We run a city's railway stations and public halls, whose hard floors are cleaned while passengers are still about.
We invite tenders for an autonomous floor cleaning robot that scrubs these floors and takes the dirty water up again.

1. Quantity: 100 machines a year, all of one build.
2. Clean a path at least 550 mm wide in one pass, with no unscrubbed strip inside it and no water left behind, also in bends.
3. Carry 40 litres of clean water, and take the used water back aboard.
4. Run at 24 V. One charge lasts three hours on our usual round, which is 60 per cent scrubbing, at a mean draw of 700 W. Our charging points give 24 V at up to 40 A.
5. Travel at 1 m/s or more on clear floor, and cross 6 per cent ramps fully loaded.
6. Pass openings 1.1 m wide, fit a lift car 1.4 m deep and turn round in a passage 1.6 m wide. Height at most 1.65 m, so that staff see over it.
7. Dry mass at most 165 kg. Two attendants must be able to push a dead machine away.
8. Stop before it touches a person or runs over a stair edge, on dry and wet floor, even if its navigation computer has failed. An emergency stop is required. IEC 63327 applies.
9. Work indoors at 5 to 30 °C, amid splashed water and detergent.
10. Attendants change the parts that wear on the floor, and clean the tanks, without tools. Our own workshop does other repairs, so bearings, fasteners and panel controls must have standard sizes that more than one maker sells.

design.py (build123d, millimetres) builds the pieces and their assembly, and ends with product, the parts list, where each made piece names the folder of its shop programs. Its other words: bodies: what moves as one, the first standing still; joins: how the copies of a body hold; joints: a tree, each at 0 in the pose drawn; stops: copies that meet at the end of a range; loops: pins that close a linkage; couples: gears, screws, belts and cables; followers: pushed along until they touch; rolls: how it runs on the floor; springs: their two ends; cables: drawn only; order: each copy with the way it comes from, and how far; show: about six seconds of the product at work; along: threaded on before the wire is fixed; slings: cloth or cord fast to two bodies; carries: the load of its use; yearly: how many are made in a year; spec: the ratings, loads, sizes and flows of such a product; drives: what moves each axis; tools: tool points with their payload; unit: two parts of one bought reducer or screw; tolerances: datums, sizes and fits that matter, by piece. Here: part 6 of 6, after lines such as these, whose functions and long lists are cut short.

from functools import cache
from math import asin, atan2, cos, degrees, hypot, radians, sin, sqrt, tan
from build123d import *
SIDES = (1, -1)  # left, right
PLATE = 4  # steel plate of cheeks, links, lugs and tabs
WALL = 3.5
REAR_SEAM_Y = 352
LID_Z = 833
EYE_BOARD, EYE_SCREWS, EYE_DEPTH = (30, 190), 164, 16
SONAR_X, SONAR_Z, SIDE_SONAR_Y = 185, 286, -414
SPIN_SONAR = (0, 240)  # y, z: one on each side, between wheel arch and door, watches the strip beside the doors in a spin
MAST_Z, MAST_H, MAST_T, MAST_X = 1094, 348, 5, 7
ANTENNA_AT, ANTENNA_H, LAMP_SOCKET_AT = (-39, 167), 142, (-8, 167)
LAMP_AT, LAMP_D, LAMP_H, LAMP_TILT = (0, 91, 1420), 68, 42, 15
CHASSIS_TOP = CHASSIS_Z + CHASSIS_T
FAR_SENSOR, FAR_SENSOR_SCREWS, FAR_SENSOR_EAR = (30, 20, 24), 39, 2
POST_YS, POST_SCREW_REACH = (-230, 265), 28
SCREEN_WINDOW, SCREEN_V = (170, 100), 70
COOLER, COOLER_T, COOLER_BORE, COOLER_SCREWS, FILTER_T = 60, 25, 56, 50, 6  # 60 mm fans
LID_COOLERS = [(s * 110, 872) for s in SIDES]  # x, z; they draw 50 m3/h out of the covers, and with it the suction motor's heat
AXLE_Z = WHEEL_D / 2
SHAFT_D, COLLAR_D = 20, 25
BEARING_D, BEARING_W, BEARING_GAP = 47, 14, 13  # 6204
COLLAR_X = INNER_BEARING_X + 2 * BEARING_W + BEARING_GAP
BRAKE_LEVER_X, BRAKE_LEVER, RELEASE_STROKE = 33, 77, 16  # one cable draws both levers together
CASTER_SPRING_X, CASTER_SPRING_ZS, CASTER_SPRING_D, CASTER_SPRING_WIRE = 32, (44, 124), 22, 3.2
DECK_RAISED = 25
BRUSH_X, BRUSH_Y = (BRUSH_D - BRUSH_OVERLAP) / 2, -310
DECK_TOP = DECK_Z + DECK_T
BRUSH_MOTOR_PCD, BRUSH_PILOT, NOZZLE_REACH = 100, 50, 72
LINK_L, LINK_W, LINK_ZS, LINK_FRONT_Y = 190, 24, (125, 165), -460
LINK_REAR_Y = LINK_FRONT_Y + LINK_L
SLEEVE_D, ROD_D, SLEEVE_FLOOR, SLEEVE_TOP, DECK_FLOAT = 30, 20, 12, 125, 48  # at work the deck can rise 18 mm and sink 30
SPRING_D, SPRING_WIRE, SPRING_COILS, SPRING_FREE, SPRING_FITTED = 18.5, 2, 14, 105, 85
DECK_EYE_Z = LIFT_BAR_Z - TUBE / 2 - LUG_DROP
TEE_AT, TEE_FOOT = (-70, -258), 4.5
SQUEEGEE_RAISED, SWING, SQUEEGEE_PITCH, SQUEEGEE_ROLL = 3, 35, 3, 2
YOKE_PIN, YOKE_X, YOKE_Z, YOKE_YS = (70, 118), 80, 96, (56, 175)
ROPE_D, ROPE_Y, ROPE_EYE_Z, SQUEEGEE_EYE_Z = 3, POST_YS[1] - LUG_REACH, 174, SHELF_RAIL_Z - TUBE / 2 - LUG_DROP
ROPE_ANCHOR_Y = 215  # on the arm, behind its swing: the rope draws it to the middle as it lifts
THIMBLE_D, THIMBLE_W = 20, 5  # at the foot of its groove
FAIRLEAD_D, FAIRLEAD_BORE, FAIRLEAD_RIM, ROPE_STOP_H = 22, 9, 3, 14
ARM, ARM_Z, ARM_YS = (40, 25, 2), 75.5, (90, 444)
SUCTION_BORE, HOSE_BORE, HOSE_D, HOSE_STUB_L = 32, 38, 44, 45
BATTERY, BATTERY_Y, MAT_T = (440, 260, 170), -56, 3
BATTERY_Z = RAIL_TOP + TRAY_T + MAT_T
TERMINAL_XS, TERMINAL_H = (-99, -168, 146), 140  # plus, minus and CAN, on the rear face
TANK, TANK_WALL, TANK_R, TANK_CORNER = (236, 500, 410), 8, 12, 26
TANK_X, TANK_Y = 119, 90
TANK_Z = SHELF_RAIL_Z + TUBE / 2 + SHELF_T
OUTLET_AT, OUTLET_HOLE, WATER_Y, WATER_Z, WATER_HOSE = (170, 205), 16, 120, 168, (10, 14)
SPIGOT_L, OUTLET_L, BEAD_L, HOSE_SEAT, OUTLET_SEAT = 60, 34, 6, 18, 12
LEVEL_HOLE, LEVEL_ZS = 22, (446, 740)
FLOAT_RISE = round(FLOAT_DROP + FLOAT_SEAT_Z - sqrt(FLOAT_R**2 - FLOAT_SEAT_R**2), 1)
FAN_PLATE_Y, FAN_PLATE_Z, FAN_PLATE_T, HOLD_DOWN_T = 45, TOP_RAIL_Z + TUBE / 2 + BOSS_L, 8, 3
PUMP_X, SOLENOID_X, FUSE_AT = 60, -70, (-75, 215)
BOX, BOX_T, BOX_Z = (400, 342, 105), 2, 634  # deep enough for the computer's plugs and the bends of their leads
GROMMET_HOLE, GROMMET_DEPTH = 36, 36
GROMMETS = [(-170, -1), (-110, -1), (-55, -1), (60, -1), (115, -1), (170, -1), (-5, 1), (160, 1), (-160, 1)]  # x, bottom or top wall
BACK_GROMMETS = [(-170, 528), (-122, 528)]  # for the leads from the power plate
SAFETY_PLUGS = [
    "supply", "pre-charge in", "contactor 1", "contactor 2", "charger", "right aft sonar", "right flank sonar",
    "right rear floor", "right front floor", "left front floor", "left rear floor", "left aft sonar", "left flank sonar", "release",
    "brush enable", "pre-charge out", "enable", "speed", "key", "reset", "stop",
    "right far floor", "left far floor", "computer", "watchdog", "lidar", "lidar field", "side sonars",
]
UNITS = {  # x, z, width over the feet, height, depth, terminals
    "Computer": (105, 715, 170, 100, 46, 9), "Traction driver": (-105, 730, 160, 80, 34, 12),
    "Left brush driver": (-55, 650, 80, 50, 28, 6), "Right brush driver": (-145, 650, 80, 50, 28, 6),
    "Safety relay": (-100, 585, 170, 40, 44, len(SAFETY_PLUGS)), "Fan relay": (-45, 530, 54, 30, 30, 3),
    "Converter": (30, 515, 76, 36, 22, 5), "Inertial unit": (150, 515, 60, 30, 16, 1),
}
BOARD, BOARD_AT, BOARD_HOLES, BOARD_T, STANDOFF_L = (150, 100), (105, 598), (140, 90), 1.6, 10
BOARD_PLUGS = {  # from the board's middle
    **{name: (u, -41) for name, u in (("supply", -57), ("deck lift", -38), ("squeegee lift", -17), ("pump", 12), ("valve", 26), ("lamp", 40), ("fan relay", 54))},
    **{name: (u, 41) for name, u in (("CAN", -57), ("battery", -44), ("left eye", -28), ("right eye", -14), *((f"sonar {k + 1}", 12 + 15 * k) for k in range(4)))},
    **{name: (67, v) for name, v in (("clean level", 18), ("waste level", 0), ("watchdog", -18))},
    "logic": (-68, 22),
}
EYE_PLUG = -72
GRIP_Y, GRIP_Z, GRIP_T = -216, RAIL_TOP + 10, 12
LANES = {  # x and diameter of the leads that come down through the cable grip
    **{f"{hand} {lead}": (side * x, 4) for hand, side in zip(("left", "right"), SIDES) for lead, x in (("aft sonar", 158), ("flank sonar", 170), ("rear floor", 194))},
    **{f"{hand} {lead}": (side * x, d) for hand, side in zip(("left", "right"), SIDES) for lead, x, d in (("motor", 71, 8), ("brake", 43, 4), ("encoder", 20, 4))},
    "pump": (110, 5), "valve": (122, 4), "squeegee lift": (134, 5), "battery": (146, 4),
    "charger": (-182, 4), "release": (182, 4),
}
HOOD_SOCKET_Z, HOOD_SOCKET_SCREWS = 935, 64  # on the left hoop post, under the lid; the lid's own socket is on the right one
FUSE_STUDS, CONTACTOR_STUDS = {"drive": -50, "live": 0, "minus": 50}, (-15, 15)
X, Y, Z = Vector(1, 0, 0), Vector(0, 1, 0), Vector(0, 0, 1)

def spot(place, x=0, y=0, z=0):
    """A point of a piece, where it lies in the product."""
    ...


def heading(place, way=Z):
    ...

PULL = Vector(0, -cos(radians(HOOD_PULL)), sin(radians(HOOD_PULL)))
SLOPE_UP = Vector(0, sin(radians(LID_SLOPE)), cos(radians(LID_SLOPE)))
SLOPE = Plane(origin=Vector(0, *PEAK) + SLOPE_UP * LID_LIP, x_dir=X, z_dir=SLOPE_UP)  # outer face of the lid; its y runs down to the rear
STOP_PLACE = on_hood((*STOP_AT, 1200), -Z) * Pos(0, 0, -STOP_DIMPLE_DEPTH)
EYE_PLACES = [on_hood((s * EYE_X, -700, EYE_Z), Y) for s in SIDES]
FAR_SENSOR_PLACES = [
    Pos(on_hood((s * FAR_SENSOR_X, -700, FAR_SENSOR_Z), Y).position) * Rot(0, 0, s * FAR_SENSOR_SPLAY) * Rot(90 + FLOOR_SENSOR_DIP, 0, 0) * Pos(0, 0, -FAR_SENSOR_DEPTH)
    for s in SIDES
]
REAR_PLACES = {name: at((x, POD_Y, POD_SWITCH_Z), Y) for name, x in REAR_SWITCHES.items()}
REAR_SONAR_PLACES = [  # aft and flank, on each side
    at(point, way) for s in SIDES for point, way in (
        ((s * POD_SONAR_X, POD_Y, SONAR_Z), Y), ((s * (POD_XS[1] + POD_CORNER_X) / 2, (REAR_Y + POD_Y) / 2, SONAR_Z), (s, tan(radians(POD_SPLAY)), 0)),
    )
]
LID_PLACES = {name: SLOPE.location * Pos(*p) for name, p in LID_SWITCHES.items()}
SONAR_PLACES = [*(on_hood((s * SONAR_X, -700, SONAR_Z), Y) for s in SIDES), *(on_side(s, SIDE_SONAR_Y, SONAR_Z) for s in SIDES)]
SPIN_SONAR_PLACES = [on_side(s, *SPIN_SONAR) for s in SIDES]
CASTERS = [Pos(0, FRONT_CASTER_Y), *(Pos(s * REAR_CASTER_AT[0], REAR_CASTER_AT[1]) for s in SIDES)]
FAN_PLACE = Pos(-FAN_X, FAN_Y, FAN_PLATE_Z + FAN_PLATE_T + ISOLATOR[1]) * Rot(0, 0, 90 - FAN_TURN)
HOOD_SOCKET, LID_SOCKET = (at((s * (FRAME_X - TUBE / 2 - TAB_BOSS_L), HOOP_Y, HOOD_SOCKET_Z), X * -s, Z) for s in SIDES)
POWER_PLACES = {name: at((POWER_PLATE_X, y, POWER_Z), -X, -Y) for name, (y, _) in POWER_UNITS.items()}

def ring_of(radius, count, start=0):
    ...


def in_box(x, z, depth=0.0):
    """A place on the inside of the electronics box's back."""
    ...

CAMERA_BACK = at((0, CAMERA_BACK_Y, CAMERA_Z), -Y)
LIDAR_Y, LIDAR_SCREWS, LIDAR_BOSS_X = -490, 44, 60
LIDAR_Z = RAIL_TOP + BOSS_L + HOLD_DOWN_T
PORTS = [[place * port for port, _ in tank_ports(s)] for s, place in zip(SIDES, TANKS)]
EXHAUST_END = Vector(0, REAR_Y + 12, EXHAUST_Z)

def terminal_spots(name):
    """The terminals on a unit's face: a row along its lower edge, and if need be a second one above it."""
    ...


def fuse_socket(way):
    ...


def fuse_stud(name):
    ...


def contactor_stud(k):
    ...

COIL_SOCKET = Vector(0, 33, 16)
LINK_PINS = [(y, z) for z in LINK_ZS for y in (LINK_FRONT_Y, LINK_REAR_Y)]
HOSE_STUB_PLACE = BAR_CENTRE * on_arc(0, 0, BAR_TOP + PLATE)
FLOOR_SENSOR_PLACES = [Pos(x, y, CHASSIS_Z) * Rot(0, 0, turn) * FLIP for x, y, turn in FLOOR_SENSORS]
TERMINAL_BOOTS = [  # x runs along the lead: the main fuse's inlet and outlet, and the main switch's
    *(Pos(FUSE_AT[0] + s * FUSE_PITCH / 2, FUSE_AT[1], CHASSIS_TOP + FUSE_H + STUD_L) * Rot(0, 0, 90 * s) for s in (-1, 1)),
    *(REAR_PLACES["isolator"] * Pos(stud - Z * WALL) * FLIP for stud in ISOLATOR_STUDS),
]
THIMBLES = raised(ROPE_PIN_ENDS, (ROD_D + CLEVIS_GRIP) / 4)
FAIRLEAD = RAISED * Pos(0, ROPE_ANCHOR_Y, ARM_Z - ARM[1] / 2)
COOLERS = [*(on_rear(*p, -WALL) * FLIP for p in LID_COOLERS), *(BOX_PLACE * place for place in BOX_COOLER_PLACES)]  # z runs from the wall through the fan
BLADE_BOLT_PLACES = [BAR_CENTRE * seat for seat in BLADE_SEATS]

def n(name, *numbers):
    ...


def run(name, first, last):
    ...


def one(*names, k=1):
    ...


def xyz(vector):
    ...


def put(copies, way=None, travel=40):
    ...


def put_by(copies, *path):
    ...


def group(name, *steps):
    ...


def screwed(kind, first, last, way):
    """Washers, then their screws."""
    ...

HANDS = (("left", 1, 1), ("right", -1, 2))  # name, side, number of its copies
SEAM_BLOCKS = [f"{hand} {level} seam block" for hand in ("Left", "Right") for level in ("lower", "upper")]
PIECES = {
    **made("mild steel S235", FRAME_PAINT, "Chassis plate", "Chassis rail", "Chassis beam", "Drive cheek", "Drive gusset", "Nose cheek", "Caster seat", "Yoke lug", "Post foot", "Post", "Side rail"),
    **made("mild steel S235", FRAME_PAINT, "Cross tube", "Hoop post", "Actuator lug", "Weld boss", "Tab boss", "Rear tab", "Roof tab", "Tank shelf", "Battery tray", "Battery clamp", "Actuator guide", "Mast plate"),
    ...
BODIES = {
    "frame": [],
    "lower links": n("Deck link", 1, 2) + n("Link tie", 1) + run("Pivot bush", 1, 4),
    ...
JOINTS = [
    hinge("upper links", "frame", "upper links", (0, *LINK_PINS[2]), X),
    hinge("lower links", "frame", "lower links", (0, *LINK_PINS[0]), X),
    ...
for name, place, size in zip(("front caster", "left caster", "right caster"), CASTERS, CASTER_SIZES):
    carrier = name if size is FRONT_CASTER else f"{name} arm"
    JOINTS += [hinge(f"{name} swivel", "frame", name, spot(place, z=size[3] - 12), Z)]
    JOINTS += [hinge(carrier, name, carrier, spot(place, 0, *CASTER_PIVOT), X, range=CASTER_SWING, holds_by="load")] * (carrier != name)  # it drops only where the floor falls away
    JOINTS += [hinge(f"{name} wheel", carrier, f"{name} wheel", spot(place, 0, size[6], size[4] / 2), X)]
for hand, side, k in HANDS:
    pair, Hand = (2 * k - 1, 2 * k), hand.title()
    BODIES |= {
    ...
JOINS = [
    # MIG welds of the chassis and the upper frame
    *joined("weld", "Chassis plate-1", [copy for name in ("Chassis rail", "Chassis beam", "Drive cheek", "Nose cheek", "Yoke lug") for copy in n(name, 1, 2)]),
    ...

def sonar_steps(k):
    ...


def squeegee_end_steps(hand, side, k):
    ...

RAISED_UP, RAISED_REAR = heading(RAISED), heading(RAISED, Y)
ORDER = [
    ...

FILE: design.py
    # Hood
    group(
        "hood", put(n("Hood")), *sonar_steps(1), *sonar_steps(2),
        put(one("Left nose block", "Right nose block"), Y), put(n("Nose insert", 1, 2), -Z), put(one(*SEAM_BLOCKS[:2]), -X), put(one(*SEAM_BLOCKS[2:]), X),
        put(n("Camera holder"), Y), put(one("Depth camera", "Camera window"), -Y), put(n("Unit screw", 29, 30), Y),
        # The glazing rubber is pushed on along the pane's edge
        group(
            "visor", put(n("Visor")), *(put(copies, -heading(place)) for k, place in enumerate(EYE_PLACES, 1) for copies in (n("Eye lens", k), n("Eye board", k), n("Eye screw", 2 * k - 1, 2 * k))),
            put(n("Far sensor holder"), Y), *(put(copies, -heading(place), 20) for k, place in enumerate(FAR_SENSOR_PLACES, 1) for copies in (n("Far floor sensor", k), n("Sensor screw", 2 * k - 1, 2 * k))),
            {"put": n("Visor seal"), "in_place": "wound"},
        ),
        put(["@visor"], PULL), put(one("Stop button collar", "Stop button"), heading(STOP_PLACE)), put(n("Stop contacts"), -heading(STOP_PLACE)),
        group(
            "mast", put(n("Mast foot")), put(n("Insert", 1, 2) + n("Socket insert", 1, 2), Z), put(n("Insert", 3, 4, 5), -SLOPE_UP), put(one("Mast", "Antenna", "Lamp plug"), Z), put(n("Mast screw", 1, 2), Z),
            put(one("Warning lamp", "Lamp lens"), -X), put(n("Lamp screw"), X),
        ),
        put(["@mast"], SLOPE_UP), put(n("Mast plate"), -SLOPE_UP), put(n("Mast screw", 3, 4, 5), -SLOPE_UP),
    ),
    put(["@hood"], PULL, 500), put(n("Cover washer", 15, 16), SLOPE_UP, 15), put(n("Roof screw", 1, 2), SLOPE_UP, 25), *screwed("Cover", 13, 14, -Z), put_by(n("Hood plug"), Y * -20, X * -60, Y * 400),
    # Rear panel with the lid
    group(
        "rear", put(n("Rear panel")), put(n("Hose clip", 1, 2), Y), *(put(one("Lid hinge base", "Lid hinge leaf", k=k), Y) for k in (1, 2)),
        group(
            "lid", put(n("Lid")), put(one("Touch screen", "Key switch", "Reset button") + n("Lid knob", 1, 2), SLOPE_UP), put(n("Hinge nut", 13, 14) + n("Panel nut", 3, 4), -SLOPE_UP),
            put(n("Cooling fan", 1, 2), -Y), put(run("Fan screw", 1, 8), Y), put(run("Fan nut", 1, 8), -Y, 15),
        ),
        put(["@lid"], -Y),
        put(run("Hinge screw", 1, 10), Y, 20), put(run("Hinge nut", 1, 10), -Y, 20),
    ),
    # The lid's plug is pushed in through the open lid once the panel is on
    put(n("Lid plug"), Y, 160), put(["@rear"], Y, 160), *screwed("Cover", 9, 12, Y),
    *(step for k in (1, 2) for step in (group(f"drain {k}", put(n("Drain hose", k)), put(n("Drain clamp", k), -Y, 20)), put([f"@drain {k}"], Y, 60))),
    # Brushes and squeegee
    *(put(one("Brush disc", "Catch ring", "Bristles", k=k), -Z, 24) for k in (1, 2)),
    group(
        "carrier", put(n("Squeegee carrier")), put([*n("Roll lug", 1, 2), "Hose stub-1"], RAISED_UP),
        group("rocker", put(n("Rocker web")), put(n("Pitch lug", 1), X), put(n("Pitch lug", 2), -X), put(n("Rocker plate"), RAISED_REAR), put(n("Pivot bush", 11), -RAISED_REAR, 10), put(n("Pivot bush", 12), RAISED_REAR, 10)),
        put(["@rocker"], RAISED_UP), put(n("Link pin", 5), -RAISED_REAR, 105), put(n("Pin clip", 17, 18), RAISED_UP, 12),
    ),
    put(["@carrier"], RAISED_REAR, 100), put(n("Pitch bolt", 1, 2), X, 65), put(n("Pitch nut", 1, 2), -X, 20),
    group(
        "bar", put(n("Squeegee bar")), put(n("End lip", 1, 2), -RAISED_UP), put(n("Front blade"), -RAISED_REAR), put(n("Rear blade"), RAISED_REAR), put(n("Front strap"), -RAISED_REAR), put(n("Rear strap"), RAISED_REAR),
        *(put(n("Blade bolt", k), heading(place), 20) for k, place in enumerate(BLADE_BOLT_PLACES, 1)),
    ),
    put_by(["@bar"], RAISED_REAR * 120), *(step for hand in HANDS for step in squeegee_end_steps(*hand)),
]


def cable(d, *way, finish="black rubber", bend=4):
    """A cable through corners, which are rounded to so many diameters. A corner is a point of the frame, or (body, point)."""
    bodies, points = zip(*((p[0], Vector(p[1])) if isinstance(p, tuple) and isinstance(p[0], str) else ("frame", Vector(p)) for p in way))
    legs = [b - a for a, b in zip(points, points[1:])]
    wants = [0, *(bend * d * tan(radians(a.get_angle(b)) / 2) for a, b in zip(legs, legs[1:])), 0]
    shares = [min(1, (leg.length - 1) / max(a + b, 1)) for leg, a, b in zip(legs, wants, wants[1:])]
    through = [[bodies[0], xyz(points[0]), xyz(legs[0].normalized())]]
    for k in range(1, len(legs)):
        reach = max(0.5, wants[k] * min(shares[k - 1 : k + 1]))
        through += [[bodies[k], xyz(points[k] + leg.normalized() * reach * sign), xyz(leg.normalized())] for leg, sign in ((legs[k - 1], -1), (legs[k], 1))]
    return {"d": d, "finish": finish, "through": [*through, [bodies[-1], xyz(points[-1]), xyz(legs[-1].normalized())]]}


WIRING_DEPTH, PLUG_DEPTH = 76, 100  # leads cross the box at these depths, over the units and over the computer's plugs
DUCT_Z = CHASSIS_TOP + 7  # leads run aft on the chassis, under the battery tray
LID_LOOP_X = -170


def terminal(unit, k):
    """(x, z, depth) of a unit's terminal or of a plug on the control board."""
    if unit == "Control board":
        return BOARD_AT[0] + BOARD_PLUGS[k][0], BOARD_AT[1] + BOARD_PLUGS[k][1], STANDOFF_L - BOX_T + BOARD_T
    (x, z, _, _, depth, _), (u, v) = UNITS[unit], terminal_spots(unit)[k]
    return x + u, z + v, depth + 5


def boxed(x, z, depth):
    return in_box(x, z, depth).position


def link(d, start, end, depth=WIRING_DEPTH):
    """A lead between two terminals in the box."""
    a, b, depth = terminal(*start), terminal(*end), PLUG_DEPTH if start[0] == "Computer" else depth
    return cable(d, boxed(*a), boxed(*a[:2], depth), boxed(*b[:2], depth), boxed(*b))


SEATS = [(0, 0), *ring_of(9, 8)]  # in a grommet

def leaving(start, grommet, seat, to_z):
    """From a terminal through a seat in a grommet, and straight on to the level to_z."""
    x, z, depth = terminal(*start)
    (gx, wall), (u, v), over = GROMMETS[grommet], SEATS[seat], PLUG_DEPTH if start[0] == "Computer" else WIRING_DEPTH
    gx, gz, gd = gx + u, BOX_Z + wall * BOX[1] / 2, GROMMET_DEPTH - BOX_T + v
    clear = [((gx + x) / 2, gz + 85, WIRING_DEPTH)] * (wall < 0 and z > 620) + [(gx, gz - 42, 56)] * (wall > 0)
    return [boxed(*p) for p in ((x, z, depth), (x, z, over), *clear, (gx, gz - wall * 16, gd), (gx, to_z, gd))]


def down(lane, start, grommet, seat, *onward, level=DUCT_Z):
    """A lead out of the box and down through the cable grip to a level. Corners (y, z) stay in its lane."""
    x, d = LANES[lane]
    corners = [(x, *p) if isinstance(p, tuple) and len(p) == 2 else p for p in ((GRIP_Y, 300), (GRIP_Y, level), *onward)]
    return cable(d, *leaving(start, grommet, seat, 425), *corners)


def feed(d, socket, grommet, seat, end, depth=WIRING_DEPTH):
    """A lead up from a socket on the power plate, round the tank's front and through the back of the box to a terminal."""
    (gx, gz), (u, v), (x, z, end_depth) = BACK_GROMMETS[grommet], SEATS[seat], terminal(*end)
    gx, gz, y = gx + u, gz + v, POST_YS[0] + 36 + u
    return cable(d, socket, (socket.X, socket.Y, gz), (socket.X, y, gz), (gx, y, gz), boxed(gx, gz, depth), boxed(x, z, depth), boxed(x, z, end_depth))


def plugged(place, k, d, start, grommet, seat):
    """A lead from the box to a socket on a hoop post, and the point where it leaves the plug."""
    u, v = 6 * (k % 4 - 1.5), 20 - 6 * (k // 4)
    socket, level = spot(place, -22, u, v), FAN_PLATE_Z + 40 - u
    return cable(d, *leaving(start, grommet, seat, level), (socket.X, -200, level), (socket.X, socket.Y, level), socket), spot(place, u, -58, v)


def through_plug(k, d, start, *onward, grommet=7, seat=None):
    """A lead to the hood's socket, and from its plug on along the inside of the hood, past the box's flange."""
    lead, plug = plugged(HOOD_SOCKET, k, d, start, grommet, seat or k + 1)
    u = plug.Z - HOOD_SOCKET_Z
    return [lead, cable(d, plug, plug - Y * 50, *((plug.X + 10, p[0] - u, p[1] + u) if isinstance(p, tuple) and len(p) == 2 else p for p in onward))]


def to_lid(k, d, start, *onward):
    """A lead to the lid's socket, and from its plug in a loop past the hinge into the lid."""
    lead, plug = plugged(LID_SOCKET, k, d, start, 8, 2 * k + 1)
    y, z = REAR_SEAM_Y - 15 + 5 * k, LID_Z - 10
    return [lead, cable(d, plug, (plug.X, y, plug.Z), (plug.X, y, z), (LID_LOOP_X, y, z), *(("lid", p) for p in ((LID_LOOP_X, y, LID_COOLERS[1][1] + 15), *onward)))]


def into(place, z, lead_in, y=0):
    """Straight into the back of a unit."""
    return [spot(place, 0, y, z - lead_in), spot(place, 0, y, z)]


def board(plug):
    return "Control board", plug


def safety(plug):
    return "Safety relay", SAFETY_PLUGS.index(plug)


def fuse(way):
    return spot(POWER_PLACES["Fuse block"], *fuse_socket(way))


def rope_bight(thimble, v):
    """Braided UHMWPE rope, from its knot up through the fairlead, round a thimble, under which it is seized, and back."""
    r, eye = (THIMBLE_D + ROPE_D) / 2, thimble.position
    up, back = ([("squeegee arm", spot(FAIRLEAD, s * ROPE_D / 2, v * ROPE_D / 2, z)) for z in (-FAIRLEAD_RIM - ROPE_STOP_H / 2, ARM[1])] for s in SIDES)
    over = [("squeegee rod", eye + (x, 0, z)) for x, z in ((r, -r), (r, r), (-r, r), (-r, -r))]
    return cable(ROPE_D, *up, *over, *reversed(back), finish="#c9cacd plastic", bend=r / ROPE_D)


RED, HOSE_FINISH = "#c0281e rubber", "#9fc4d8 rubber"
PLUS, MINUS, BATTERY_CAN = (Vector(x, BATTERY_Y + BATTERY[1] / 2 + 12, BATTERY_Z + TERMINAL_H) for x in TERMINAL_XS)
FUSE_IN, FUSE_OUT, SWITCH_IN, SWITCH_OUT = (boot.position for boot in TERMINAL_BOOTS)
CHARGE_MINUS, INTERLOCK, CHARGE_PLUS, PILOT = (spot(REAR_PLACES["charger"], *p, -24) for p in ring_of(6, 4))
RELEASE_ROD, RELEASE_CONTACT = spot(REAR_PLACES["release"], z=-46), spot(REAR_PLACES["release"], -8, 0, -42)
DRIVE_STUD, LIVE_STUD, MINUS_STUD = (spot(POWER_PLACES["Fuse block"], *fuse_stud(name)) for name in FUSE_STUDS)
POLES = [spot(POWER_PLACES[f"Contactor {k}"], *contactor_stud(stud)) for k in (1, 2) for stud in (0, 1)]
CHARGE_IN, CHARGE_COIL, CHARGE_OUT = (spot(POWER_PLACES["Charge relay"], *p, 35) for p in terminal_spots("Fan relay"))
DOWN_THE_HOOD = [(-150, 895), (-330, 790), (-385, 620)]
TEE = Vector(TEE_AT[0], TEE_AT[1] + 14, DECK_TOP + 60)
NOZZLES = [Vector(s * (BRUSH_X - NOZZLE_REACH), BRUSH_Y, DECK_TOP + 20) for s in SIDES]
SCREEN_PLACE = SLOPE.location * Pos(-60, SCREEN_V)
# The suction hose is 920 long and hangs in a loop between the aft sonars' beams; it keeps to bends of three diameters wherever the squeegee swings or drops
SUCTION_LOOP = [spot(PORTS[1][3], z=SPIGOT_L + 238), (181, 609, 532), (32, 454, 334), ("squeegee", spot(HOSE_STUB_PLACE, z=HOSE_STUB_L + 71))]

CABLES = [
    # Supply; ring lugs leave their studs sideways
    cable(10, PLUS, PLUS + Y * 50, (FUSE_IN.X, PLUS.Y + 50, FUSE_IN.Z), FUSE_IN, finish=RED),
    cable(10, FUSE_OUT, FUSE_OUT + Y * 70, SWITCH_IN + X * 110, SWITCH_IN, finish=RED),
    cable(10, SWITCH_OUT, SWITCH_OUT + X * 85, SWITCH_OUT + (85, -90, 0), (-215, 170, 300), (-262, 60, 345), (LIVE_STUD.X, LIVE_STUD.Y, 350), LIVE_STUD, finish=RED),
    cable(10, MINUS, MINUS + Y * 60, (-250, MINUS.Y + 60, MINUS.Z), (-250, -60, MINUS.Z), (MINUS_STUD.X, MINUS_STUD.Y, 345), MINUS_STUD),
    cable(10, LIVE_STUD, (POLES[0].X, LIVE_STUD.Y, 365), (POLES[0].X, POLES[0].Y, 365), POLES[0], finish=RED),
    cable(10, POLES[1], POLES[2], finish=RED),
    cable(10, POLES[3], (POLES[3].X, POLES[3].Y, 378), (DRIVE_STUD.X, DRIVE_STUD.Y, 378), DRIVE_STUD, finish=RED),
    # Charging: plus through the relay and its fuse, minus to the negative bus, and the pilot pair to the relay's coil
    *(
        cable(d, start, start - Y * 90, (end.X + 70, end.Y + 20, 300), (end.X, end.Y, 360), end, finish=finish)
        for d, start, end, finish in ((7, CHARGE_PLUS, CHARGE_IN, RED), (4, PILOT, CHARGE_COIL, "black rubber"))
    ),
    cable(7, CHARGE_OUT, (CHARGE_OUT.X, CHARGE_OUT.Y, 555), (*xyz(fuse("charger"))[:2], 555), fuse("charger"), finish=RED),
    cable(7, CHARGE_MINUS, CHARGE_MINUS - Y * 140, (-240, 110, 305), (-240, -100, 305), (MINUS_STUD.X, MINUS_STUD.Y - 20, 345), MINUS_STUD),
    # Fused leads and the contactors' coils, from the power plate into the box
    feed(12, fuse("traction"), 0, 0, ("Traction driver", 0), 88), feed(7, fuse("left brush"), 1, 1, ("Left brush driver", 0)), feed(7, fuse("right brush"), 1, 3, ("Right brush driver", 3)),
    feed(7, fuse("fan"), 1, 7, ("Fan relay", 0), 62), feed(5, fuse("board"), 1, 5, board("supply")), feed(4, fuse("converter"), 1, 0, ("Converter", 0), 54),
    feed(4, fuse("logic"), 0, 1, board("logic"), 74), feed(3, fuse("safety"), 0, 7, safety("supply")),
    *(feed(4, spot(POWER_PLACES[f"Contactor {k}"], *COIL_SOCKET), 0, k + 4, safety(f"contactor {k}")) for k in (1, 2)),
    # Leads in the box
    link(4, ("Computer", 1), ("Converter", 1)), link(3, board("fan relay"), ("Fan relay", 2), 52), link(3, ("Computer", 7), ("Inertial unit", 0)),
    link(3, ("Computer", 2), board("CAN")), link(3, ("Computer", 0), ("Traction driver", 8)), link(3, ("Traction driver", 4), ("Left brush driver", 1), 55),
    link(3, ("Left brush driver", 2), ("Right brush driver", 2), 50), link(3, safety("enable"), ("Traction driver", 9)), link(3, safety("watchdog"), board("watchdog")),
    # Pre-charge, from the live bank through the safety relay to all three drivers
    feed(4, fuse("pre-charge"), 0, 3, safety("pre-charge in")), link(3, safety("pre-charge out"), ("Traction driver", 11)),
    link(3, ("Traction driver", 11), ("Left brush driver", 4), 58), link(3, ("Left brush driver", 4), ("Right brush driver", 4), 54),
    # Protective stop of the brushes, wheel speeds, and the relay's state for the computer
    link(3, safety("brush enable"), ("Right brush driver", 5)), link(3, ("Right brush driver", 5), ("Left brush driver", 5), 58),
    link(3, safety("speed"), ("Traction driver", 10)), link(3, ("Computer", 8), safety("computer")),
    # Fans of the box
    *(
        cable(3, boxed(x, z, depth), boxed(x, z, 80), spot(place, z=-30) - Y * 25, spot(place, z=-14), place.position)
        for k, place in enumerate(COOLERS[2:], 3) for x, z, depth in [terminal("Converter", k)]
    ),
    # Motor, brake and encoder of each wheel
    *(
        down(f"{hand} {lead}", ("Traction driver", first + k), grommet, seat, (-130, 118), (-80, AXLE_Z), (-face, AXLE_Z), level=118)
        for hand, first, grommet, seats in (("left", 5, 3, (1, 4, 5)), ("right", 1, 2, (5, 2, 1)))
        for k, (seat, (lead, face)) in enumerate(zip(seats, (("motor", 48), ("brake", 44), ("encoder", 24))))
    ),
    # Brush motors, each with a loop for the deck's travel, and the two actuators
    *(
        cable(7, *leaving((f"{hand.title()} brush driver", stud), grommet, 7, 405), (side * 120, -385, 405), (side * 120, -385, 345), ("deck", (side * BRUSH_X, -255, 335)), ("deck", (side * BRUSH_X, -255, DECK_TOP + 172)), ("deck", (side * BRUSH_X, BRUSH_Y + 16, DECK_TOP + 172)))
        for (hand, side, _), stud, grommet in zip(HANDS, (3, 0), (3, 1))
    ),
    cable(5, *leaving(board("deck lift"), 4, 6, 380), (70, -312, 380), ("deck actuator", (45, -290, DECK_EYE_Z - 37)), ("deck actuator", (21, -290, DECK_EYE_Z - 37))),
    down("squeegee lift", board("squeegee lift"), 4, 5, (ROPE_Y - 20, DUCT_Z), (ROPE_Y - 20, SQUEEGEE_EYE_Z - 37), (21, ROPE_Y - 20, SQUEEGEE_EYE_Z - 37)),
    # Water and air
    down("pump", board("pump"), 4, 4, (100, DUCT_Z), (100, 330), (PUMP_X, WATER_Y, 330), (PUMP_X, WATER_Y, CHASSIS_TOP + 150)),
    down("valve", board("valve"), 4, 3, (100, DUCT_Z), (100, 345), (SOLENOID_X, WATER_Y, 345), (SOLENOID_X, WATER_Y, CHASSIS_TOP + 96)),
    cable(4, *leaving(board("clean level"), 4, 2, LEVEL_ZS[0]), spot(PORTS[0][2], z=16)),
    cable(4, *leaving(board("waste level"), 6, 1, 830), (-TANK_X, -205, 830), spot(PORTS[1][2], z=45), spot(PORTS[1][2], z=16)),
    cable(7, *leaving(("Fan relay", 1), 6, 5, 850), spot(FAN_PLACE, -120, 0, 66), spot(FAN_PLACE, -44, 0, 66)),
    # Battery data, and the switches and sonars at the rear
    down("battery", board("battery"), 4, 1, (160, DUCT_Z), (160, BATTERY_CAN.Z), BATTERY_CAN),
    down("release", safety("release"), 5, 2, (300, DUCT_Z), (300, RELEASE_CONTACT.Z), (RELEASE_CONTACT.Y, RELEASE_CONTACT.Z), RELEASE_CONTACT),
    down("charger", safety("charger"), 0, 1, (300, DUCT_Z), (300, INTERLOCK.Z), INTERLOCK - Y * 40, INTERLOCK),
    *(
        down(f"{hand} {way} sonar", safety(f"{hand} {way} sonar"), grommet, 4 - j, (280, DUCT_Z), (280, SONAR_Z), *into(REAR_SONAR_PLACES[2 * k - 2 + j], -24, 22))
        for (hand, _, k), grommet in zip(HANDS, (5, 0)) for j, way in enumerate(("aft", "flank"))
    ),
    # Sensors on the chassis and the side panels
    *(
        cable(4, *lead, lead[-1] + Y * 34, (side * 272, lead[-1].Y + 34, 440), (side * 272, lead[-1].Y + 34, SPIN_SONAR[1]), *into(SPIN_SONAR_PLACES[k - 1], -24, 22))
        for (_, side, k), grommet in zip(HANDS, (5, 0)) for lead in [leaving(safety("side sonars"), grommet, 6, 440)]
    ),
    *(
        lead
        for (hand, _, k), grommet in zip(HANDS, (5, 0))
        for front, rear in [[spot(place, z=-24) for place in FLOOR_SENSOR_PLACES[k - 1 :: 2]]]
        for lead in (
            cable(4, *leaving(safety(f"{hand} front floor"), grommet, 8, 405), front + Z * 190, front),
            down(f"{hand} rear floor", safety(f"{hand} rear floor"), grommet, 0, (270, DUCT_Z), (270, 200), (rear.X, rear.Y, 200), rear),
        )
    ),
    *(
        cable(4, *leaving(start, grommet, seat, 368), (x, LIDAR_Y + 54, 368), (x, LIDAR_Y + 54, LIDAR_Z + 15), (x, LIDAR_Y + 28, LIDAR_Z + 15))
        for start, grommet, seat, x in ((("Computer", 4), 5, 7, 12), (safety("lidar"), 4, 8, 0), (safety("lidar field"), 4, 7, -12))
    ),
    *(
        cable(3.5, *leaving(board(f"sonar {k + 1}"), 5, seat, z), (150, -430, z), (*xyz(spot(SONAR_PLACES[k], z=-42))[:2], z), *into(SONAR_PLACES[k], -18, 24))
        for k, seat, z in ((2, 1, 424), (3, 5, 428))
    ),
    # All that the hood carries comes off with it at one plug
    *through_plug(0, 4, ("Computer", 3), *DOWN_THE_HOOD, (-420, 440), *into(CAMERA_BACK, 0, 60)),
    *(lead for k, place in enumerate(SONAR_PLACES[:2], 1) for lead in through_plug(k, 3.5, board(f"sonar {k}"), *DOWN_THE_HOOD, (-440, 450), spot(place, z=-42) + Z * 130, *into(place, -18, 24))),
    *(lead for hand, _, k in HANDS for lead in through_plug(k + 2, 3.5, board(f"{hand} eye"), *DOWN_THE_HOOD, *into(EYE_PLACES[k - 1], -EYE_DEPTH - BOARD_T, 40, EYE_PLUG))),
    *through_plug(5, 5, safety("stop"), *into(STOP_PLACE, -WALL - 46, 30)),
    *through_plug(6, 4, board("lamp"), (*LAMP_SOCKET_AT, 1010), (*LAMP_SOCKET_AT, MAST_Z - 9)),
    *through_plug(7, 3, ("Computer", 5), (*ANTENNA_AT, 1015), (*ANTENNA_AT, MAST_Z - 9)),
    *(
        lead for (hand, _, k), place, seat in zip(HANDS, FAR_SENSOR_PLACES, (3, 7))
        for lead in through_plug(k + 7, 4, safety(f"{hand} far floor"), *DOWN_THE_HOOD[:2], (-390, 720), *into(place, -FAR_SENSOR[2], 26), grommet=6, seat=seat)
    ),
    cable(7, (*LAMP_SOCKET_AT, MAST_Z + 36), (*LAMP_SOCKET_AT, 1165), (-2, 172, 1235), (-4, 152, 1330), (0, 148, 1385), (0, 148, LAMP_AT[2])),
    # So does all that the lid carries; the rear panel has no lead
    *to_lid(0, 4, ("Computer", 6), *into(SCREEN_PLACE, -24, 32)),
    *(lead for k, (name, place) in enumerate(LID_PLACES.items(), 1) for lead in to_lid(k, 4, safety(name), *into(place, -24, 32))),
    *to_lid(3, 3, ("Converter", 2), spot(COOLERS[1], -COOLER / 2, 15, COOLER_T / 2)),
    cable(3, *(("lid", spot(place, -s * COOLER / 2, 18, COOLER_T / 2)) for s, place in zip(SIDES, COOLERS))),
    # Bowden cable: its sheath bears on the left brake's lever, its wire pulls the right one
    cable(5, ("release handle", RELEASE_ROD), RELEASE_ROD - Y * 60, (210, 150, AXLE_Z + BRAKE_LEVER), (210, 0, AXLE_Z + BRAKE_LEVER), *((f"{hand} brake lever", (side * BRAKE_LEVER_X, 0, AXLE_Z + BRAKE_LEVER)) for hand, side, _ in HANDS), bend=14),
    # Solution hoses, suction hose and the squeegee's lifting rope; the hoses that move are drawn without their cuffs and clamps
    cable(14, (SOLENOID_X - 38, WATER_Y, WATER_Z), *((-215, y, z) for y, z in ((WATER_Y, WATER_Z), (-232, WATER_Z), (-232, 288))), ("deck", TEE + Z * 120), ("deck", TEE + Z * 20), finish=HOSE_FINISH),
    cable(8, *(("deck", p) for p in (TEE + X * 16, (NOZZLES[0].X, TEE.Y, TEE.Z), NOZZLES[0] + Z * 40, NOZZLES[0])), finish=HOSE_FINISH),
    cable(8, *(("deck", p) for p in (TEE - X * 16, TEE - X * 66, NOZZLES[1] + Z * 45, NOZZLES[1])), finish=HOSE_FINISH),
    cable(HOSE_D, spot(PORTS[1][3], z=SPIGOT_L), *SUCTION_LOOP, ("squeegee", spot(HOSE_STUB_PLACE, z=HOSE_STUB_L)), finish="#3a3c40 rubber", bend=3.5),
    *(rope_bight(thimble, v) for thimble, v in zip(THIMBLES, SIDES)),
]

product = {
    "name": "Autonomous floor scrubbing robot",
    "yearly": 100,
    "pieces": PIECES,
    "bodies": BODIES,
    "joins": JOINS,
    "joints": JOINTS,
    "loops": [
        {"between": ["lower links", "deck"], "at": [0, *LINK_PINS[1]], "axis": [1, 0, 0]},
        {"between": ["deck sleeve", "deck"], "at": [0, *LINK_PINS[3]], "axis": [1, 0, 0]},
    ],
    "couples": [
        *({"follows": f"{hand} rotor", "drive": f"{hand} wheel", "ratio": 25, "between": one("Drive rotor", "Gearbox output", k=k), "unit": True} for hand, _, k in HANDS),
        # The rope only pulls: once the height wheels carry, the rod runs on to its end switch and gives the slack to swing and float
        {"follows": "yoke", "drive": "squeegee lift", "ratio": degrees(1 / (ROPE_ANCHOR_Y - YOKE_PIN[0])), "cable": True},
        *({"follows": f"{hand} brake lever", "drive": "brake release", "ratio": degrees(0.5 / BRAKE_LEVER), "cable": True} for hand, _, _ in HANDS),
    ],
    "stops": [
        *({"joint": "squeegee swing", "at": -side * SWING, "between": ["Squeegee arm-1", f"Swing buffer-{k}"]} for _, side, k in HANDS),
        *({"joint": f"{hand} door", "at": 0, "between": [f"{hand.title()} door-1", f"Door buffer-{k}"]} for hand, _, k in HANDS),
        *({"joint": "deck float", "at": end, "between": ["Spring sleeve-1", "Clevis pin-2"]} for end in (0, DECK_FLOAT)),
        {"joint": "float", "at": 0, "between": one("Float ball", "Float screen")},
        {"joint": "float", "at": FLOAT_RISE, "between": one("Float ball", "Float seat")},
        *({"joint": "squeegee roll", "at": s * SQUEEGEE_ROLL, "between": one("Rocker plate", "Squeegee carrier")} for s in SIDES),
    ],
    "slings": [[f"Door stay-{k}", "frame", f"{hand} door"] for hand, _, k in HANDS],
    "followers": [{"joint": "deck float", "between": ["Spring sleeve-1", "Clevis pin-2"], "toward": -1}],
    "springs": [
        {"copy": "Deck spring-1", "from": ["deck sleeve", [0, LINK_REAR_Y, LINK_ZS[1] + SLEEVE_FLOOR]], "to": ["deck rod", [0, LINK_REAR_Y, LINK_ZS[1] + SLEEVE_FLOOR + SPRING_FITTED]]},
        *(
            {"copy": f"Rear caster spring-{2 * k - (s > 0)}", **{end: [body, xyz(spot(CASTERS[k], s * CASTER_SPRING_X, 0, z))] for end, body, z in zip(("from", "to"), (f"{hand} caster arm", f"{hand} caster"), CASTER_SPRING_ZS)}}
            for hand, _, k in HANDS for s in SIDES
        ),
    ],
    "drives": [
        # The controller speeds up at 0.5 m/s2 at most, and at 0.25 with the brushes pressed down; it raises deck and squeegee together to reverse
        *({"joint": f"{hand} wheel", "by": one("Drive motor", "Drive rotor", k=k), "rated": 14, "peak": 30, "speed": 810, "brake": True} for hand, _, k in HANDS),
        *({"joint": f"{hand} brush", "by": one("Brush motor", "Brush motor shaft", k=k), "rated": 11, "peak": 22, "speed": 1200} for hand, _, k in HANDS),
        # The actuators' brake is their self-locking screw
        *({"joint": joint, "by": one("Lift actuator", "Actuator rod", k=k), "rated": 750, "peak": 900, "speed": speed, "brake": True} for joint, k, speed in (("deck lift", 1, 12), ("squeegee lift", 2, 8))),
    ],
    "rolls": {"along": [0, -1, 0], "wheels": [["left wheel", "Tyre-1"], ["right wheel", "Tyre-2"], ["front caster wheel", "Front caster wheel-1"], *([f"{hand} caster wheel", f"Rear caster wheel-{k}"] for hand, _, k in HANDS)]},
    "tools": [{"on": "Clean tank-1", "at": [TANK_X, TANK_Y, TANK_Z + TANK[2] / 2], "payload_kg": 40}],  # the water
    "carries": [{"on": ["Tank shelf-1"], "newtons": 750}],  # the clean tank refilled before the other is drained
    # Rails:
    #   25.6 V, 150 A   battery, main fuse, main switch (200 A), live bank of the fuse block (10 mm leads, 25 mm2); all peaks together are 129 A
    #   25.6 V, 150 A   drive bank of the fuse block (125 A peak), fed through two contactors in series
    #   25.6 V, 3 A     pre-charge: a fuse on the live bank, a contact of the safety relay, and the resistors behind the drivers' pre-charge inputs (4 and 3 mm);
    #                   on a reset it closes 2 s before the contactors, and it opens with them
    #   25.6 V, 40 A    charge socket, charge relay, 50 A fuse on the live bank, and back from the negative bus (7 mm single cores, 10 mm2, good for 70 A);
    #                   the charger's 24 V pilot pair (4 mm) feeds the relay's coil, so the empty socket is dead
    #   12 V, 5 A       converter on the live bank, for four cooling fans and the computer, which passes it on to lidar and screen, and 5 V by USB to depth camera and inertial unit
    #   5 V, 3.3 V      regulators on the control board's logic inlet (live bank, 2 A fuse), for its controller, the sonars, Hall sensors and level switches
    # Loads, each with its driver or input, and its cable:
    #   wheel motors, 2 x 25 A peak     traction driver on the drive bank (12 mm, 2 x 6 mm2), 8 mm three-core; brakes and encoders: its outputs and inputs, 4 mm each
    #   brush motors, 2 x 25 A peak     a brush driver each on the drive bank, 7 mm two-core
    #   vacuum fan, 20 A                fan relay on the drive bank, 7 mm two-core; its coil from the control board, 3 mm
    #   lift actuators, 2 x 2 A         H-bridges of the control board on the drive bank (7 A fuse), 5 mm; pump (5 mm, 1.5 A fuse) and valve (4 mm, 0.5 A): its low-side switches
    #   lamp, eyes                      low-side switches of the control board on its logic inlet, so they stay lit after a stop, 4 and 3.5 mm
    #   sonars, level switches          plugs of the control board, 3.5 and 4 mm; battery data, 4 mm
    #   cooling fans, 4 x 0.2 A         outlets of the converter, 3 mm
    #   emergency stop                  latching zone of the safety relay: stop button (5 mm), key, the charge socket's interlock, the brake release's contact (4 mm each)
    #                                   and the control board's watchdog (3 mm). It drops both contactors (4 mm) until Reset is pressed, and won't reset on a welded one
    #   protective stop                 self-resetting zone, not through the computer: the lidar's field, six floor sensors, four rear sonars and two side ones (4 mm each), each in the
    #                                   directions that it guards, the side ones in spins only. It takes the enable from the traction and brush drivers (3 mm), and gives it back 2 s after the way is clear
    #   speed monitor                   both encoders, from the traction driver to the safety relay (3 mm), which selects the lidar's field (4 mm) and reports to the computer (3 mm).
    #                                   It allows 1.1 m/s on floor that the far sensors have swept, 0.5 elsewhere, and 0.3 in reverse and at the squeegee's end in a spin
    #   lidar, camera, screen, antenna  ports of the computer, 3 and 4 mm; CAN runs on from it to the board and the three drivers, 3 mm
    # A cable of several cores is drawn to one of its terminals
    "cables": CABLES,
    "tolerances": {  # seats of the 6204 bearings: about k6 on the shaft, M7 in the housing
        "Wheel shaft": {"features": [{"at": [-SHAFT_D / 2, 0, COLLAR_X - BEARING_W], "size": [0, 0.015], "ra": 0.8}]},
        "Bearing housing": {"features": [{"at": [BEARING_D / 2, 0, PLATE + BEARING_W], "size": [-0.025, 0], "ra": 1.6}]},
    },
    "order": ORDER,
    "show": [
        {"light": True, "seconds": 0.5},
        {"move": {"deck lift": DECK_RAISED, "squeegee lift": -7.5}, "seconds": 2},
        {"move": {"roll": 450, "left brush": 1440, "right brush": 1440, "squeegee swing": 20}, "seconds": 1.5, "steady": True},
        {"move": {"roll": 900, "left brush": 2880, "right brush": 2880, "squeegee swing": -20}, "seconds": 1.5, "steady": True},
        {"move": {"deck lift": 0, "squeegee lift": 0, "squeegee swing": 0}, "seconds": 2},
    ],
    "spec": {
        "grams": 130000, "volts": 24, "watts": 700, "run_hours": 3,
        "flows": [
            {"of": "water", "bar": 1, "in": xyz(PORTS[0][3].position), "out": [SOLENOID_X - 35, WATER_Y, WATER_Z], "open": {"shut-off valve": 0}, "shut": {"shut-off valve": 90}, "bore": 6},
            {"of": "air", "bar": 0.13, "in": xyz(spot(PORTS[1][3], z=55)), "out": xyz(EXHAUST_END - Y * 5), "open": {"float": 0}, "shut": {"float": FLOAT_RISE}, "bore": 5},  # the bore is that of one hole in the basket; the hose has 38 mm
        ],
    },
}
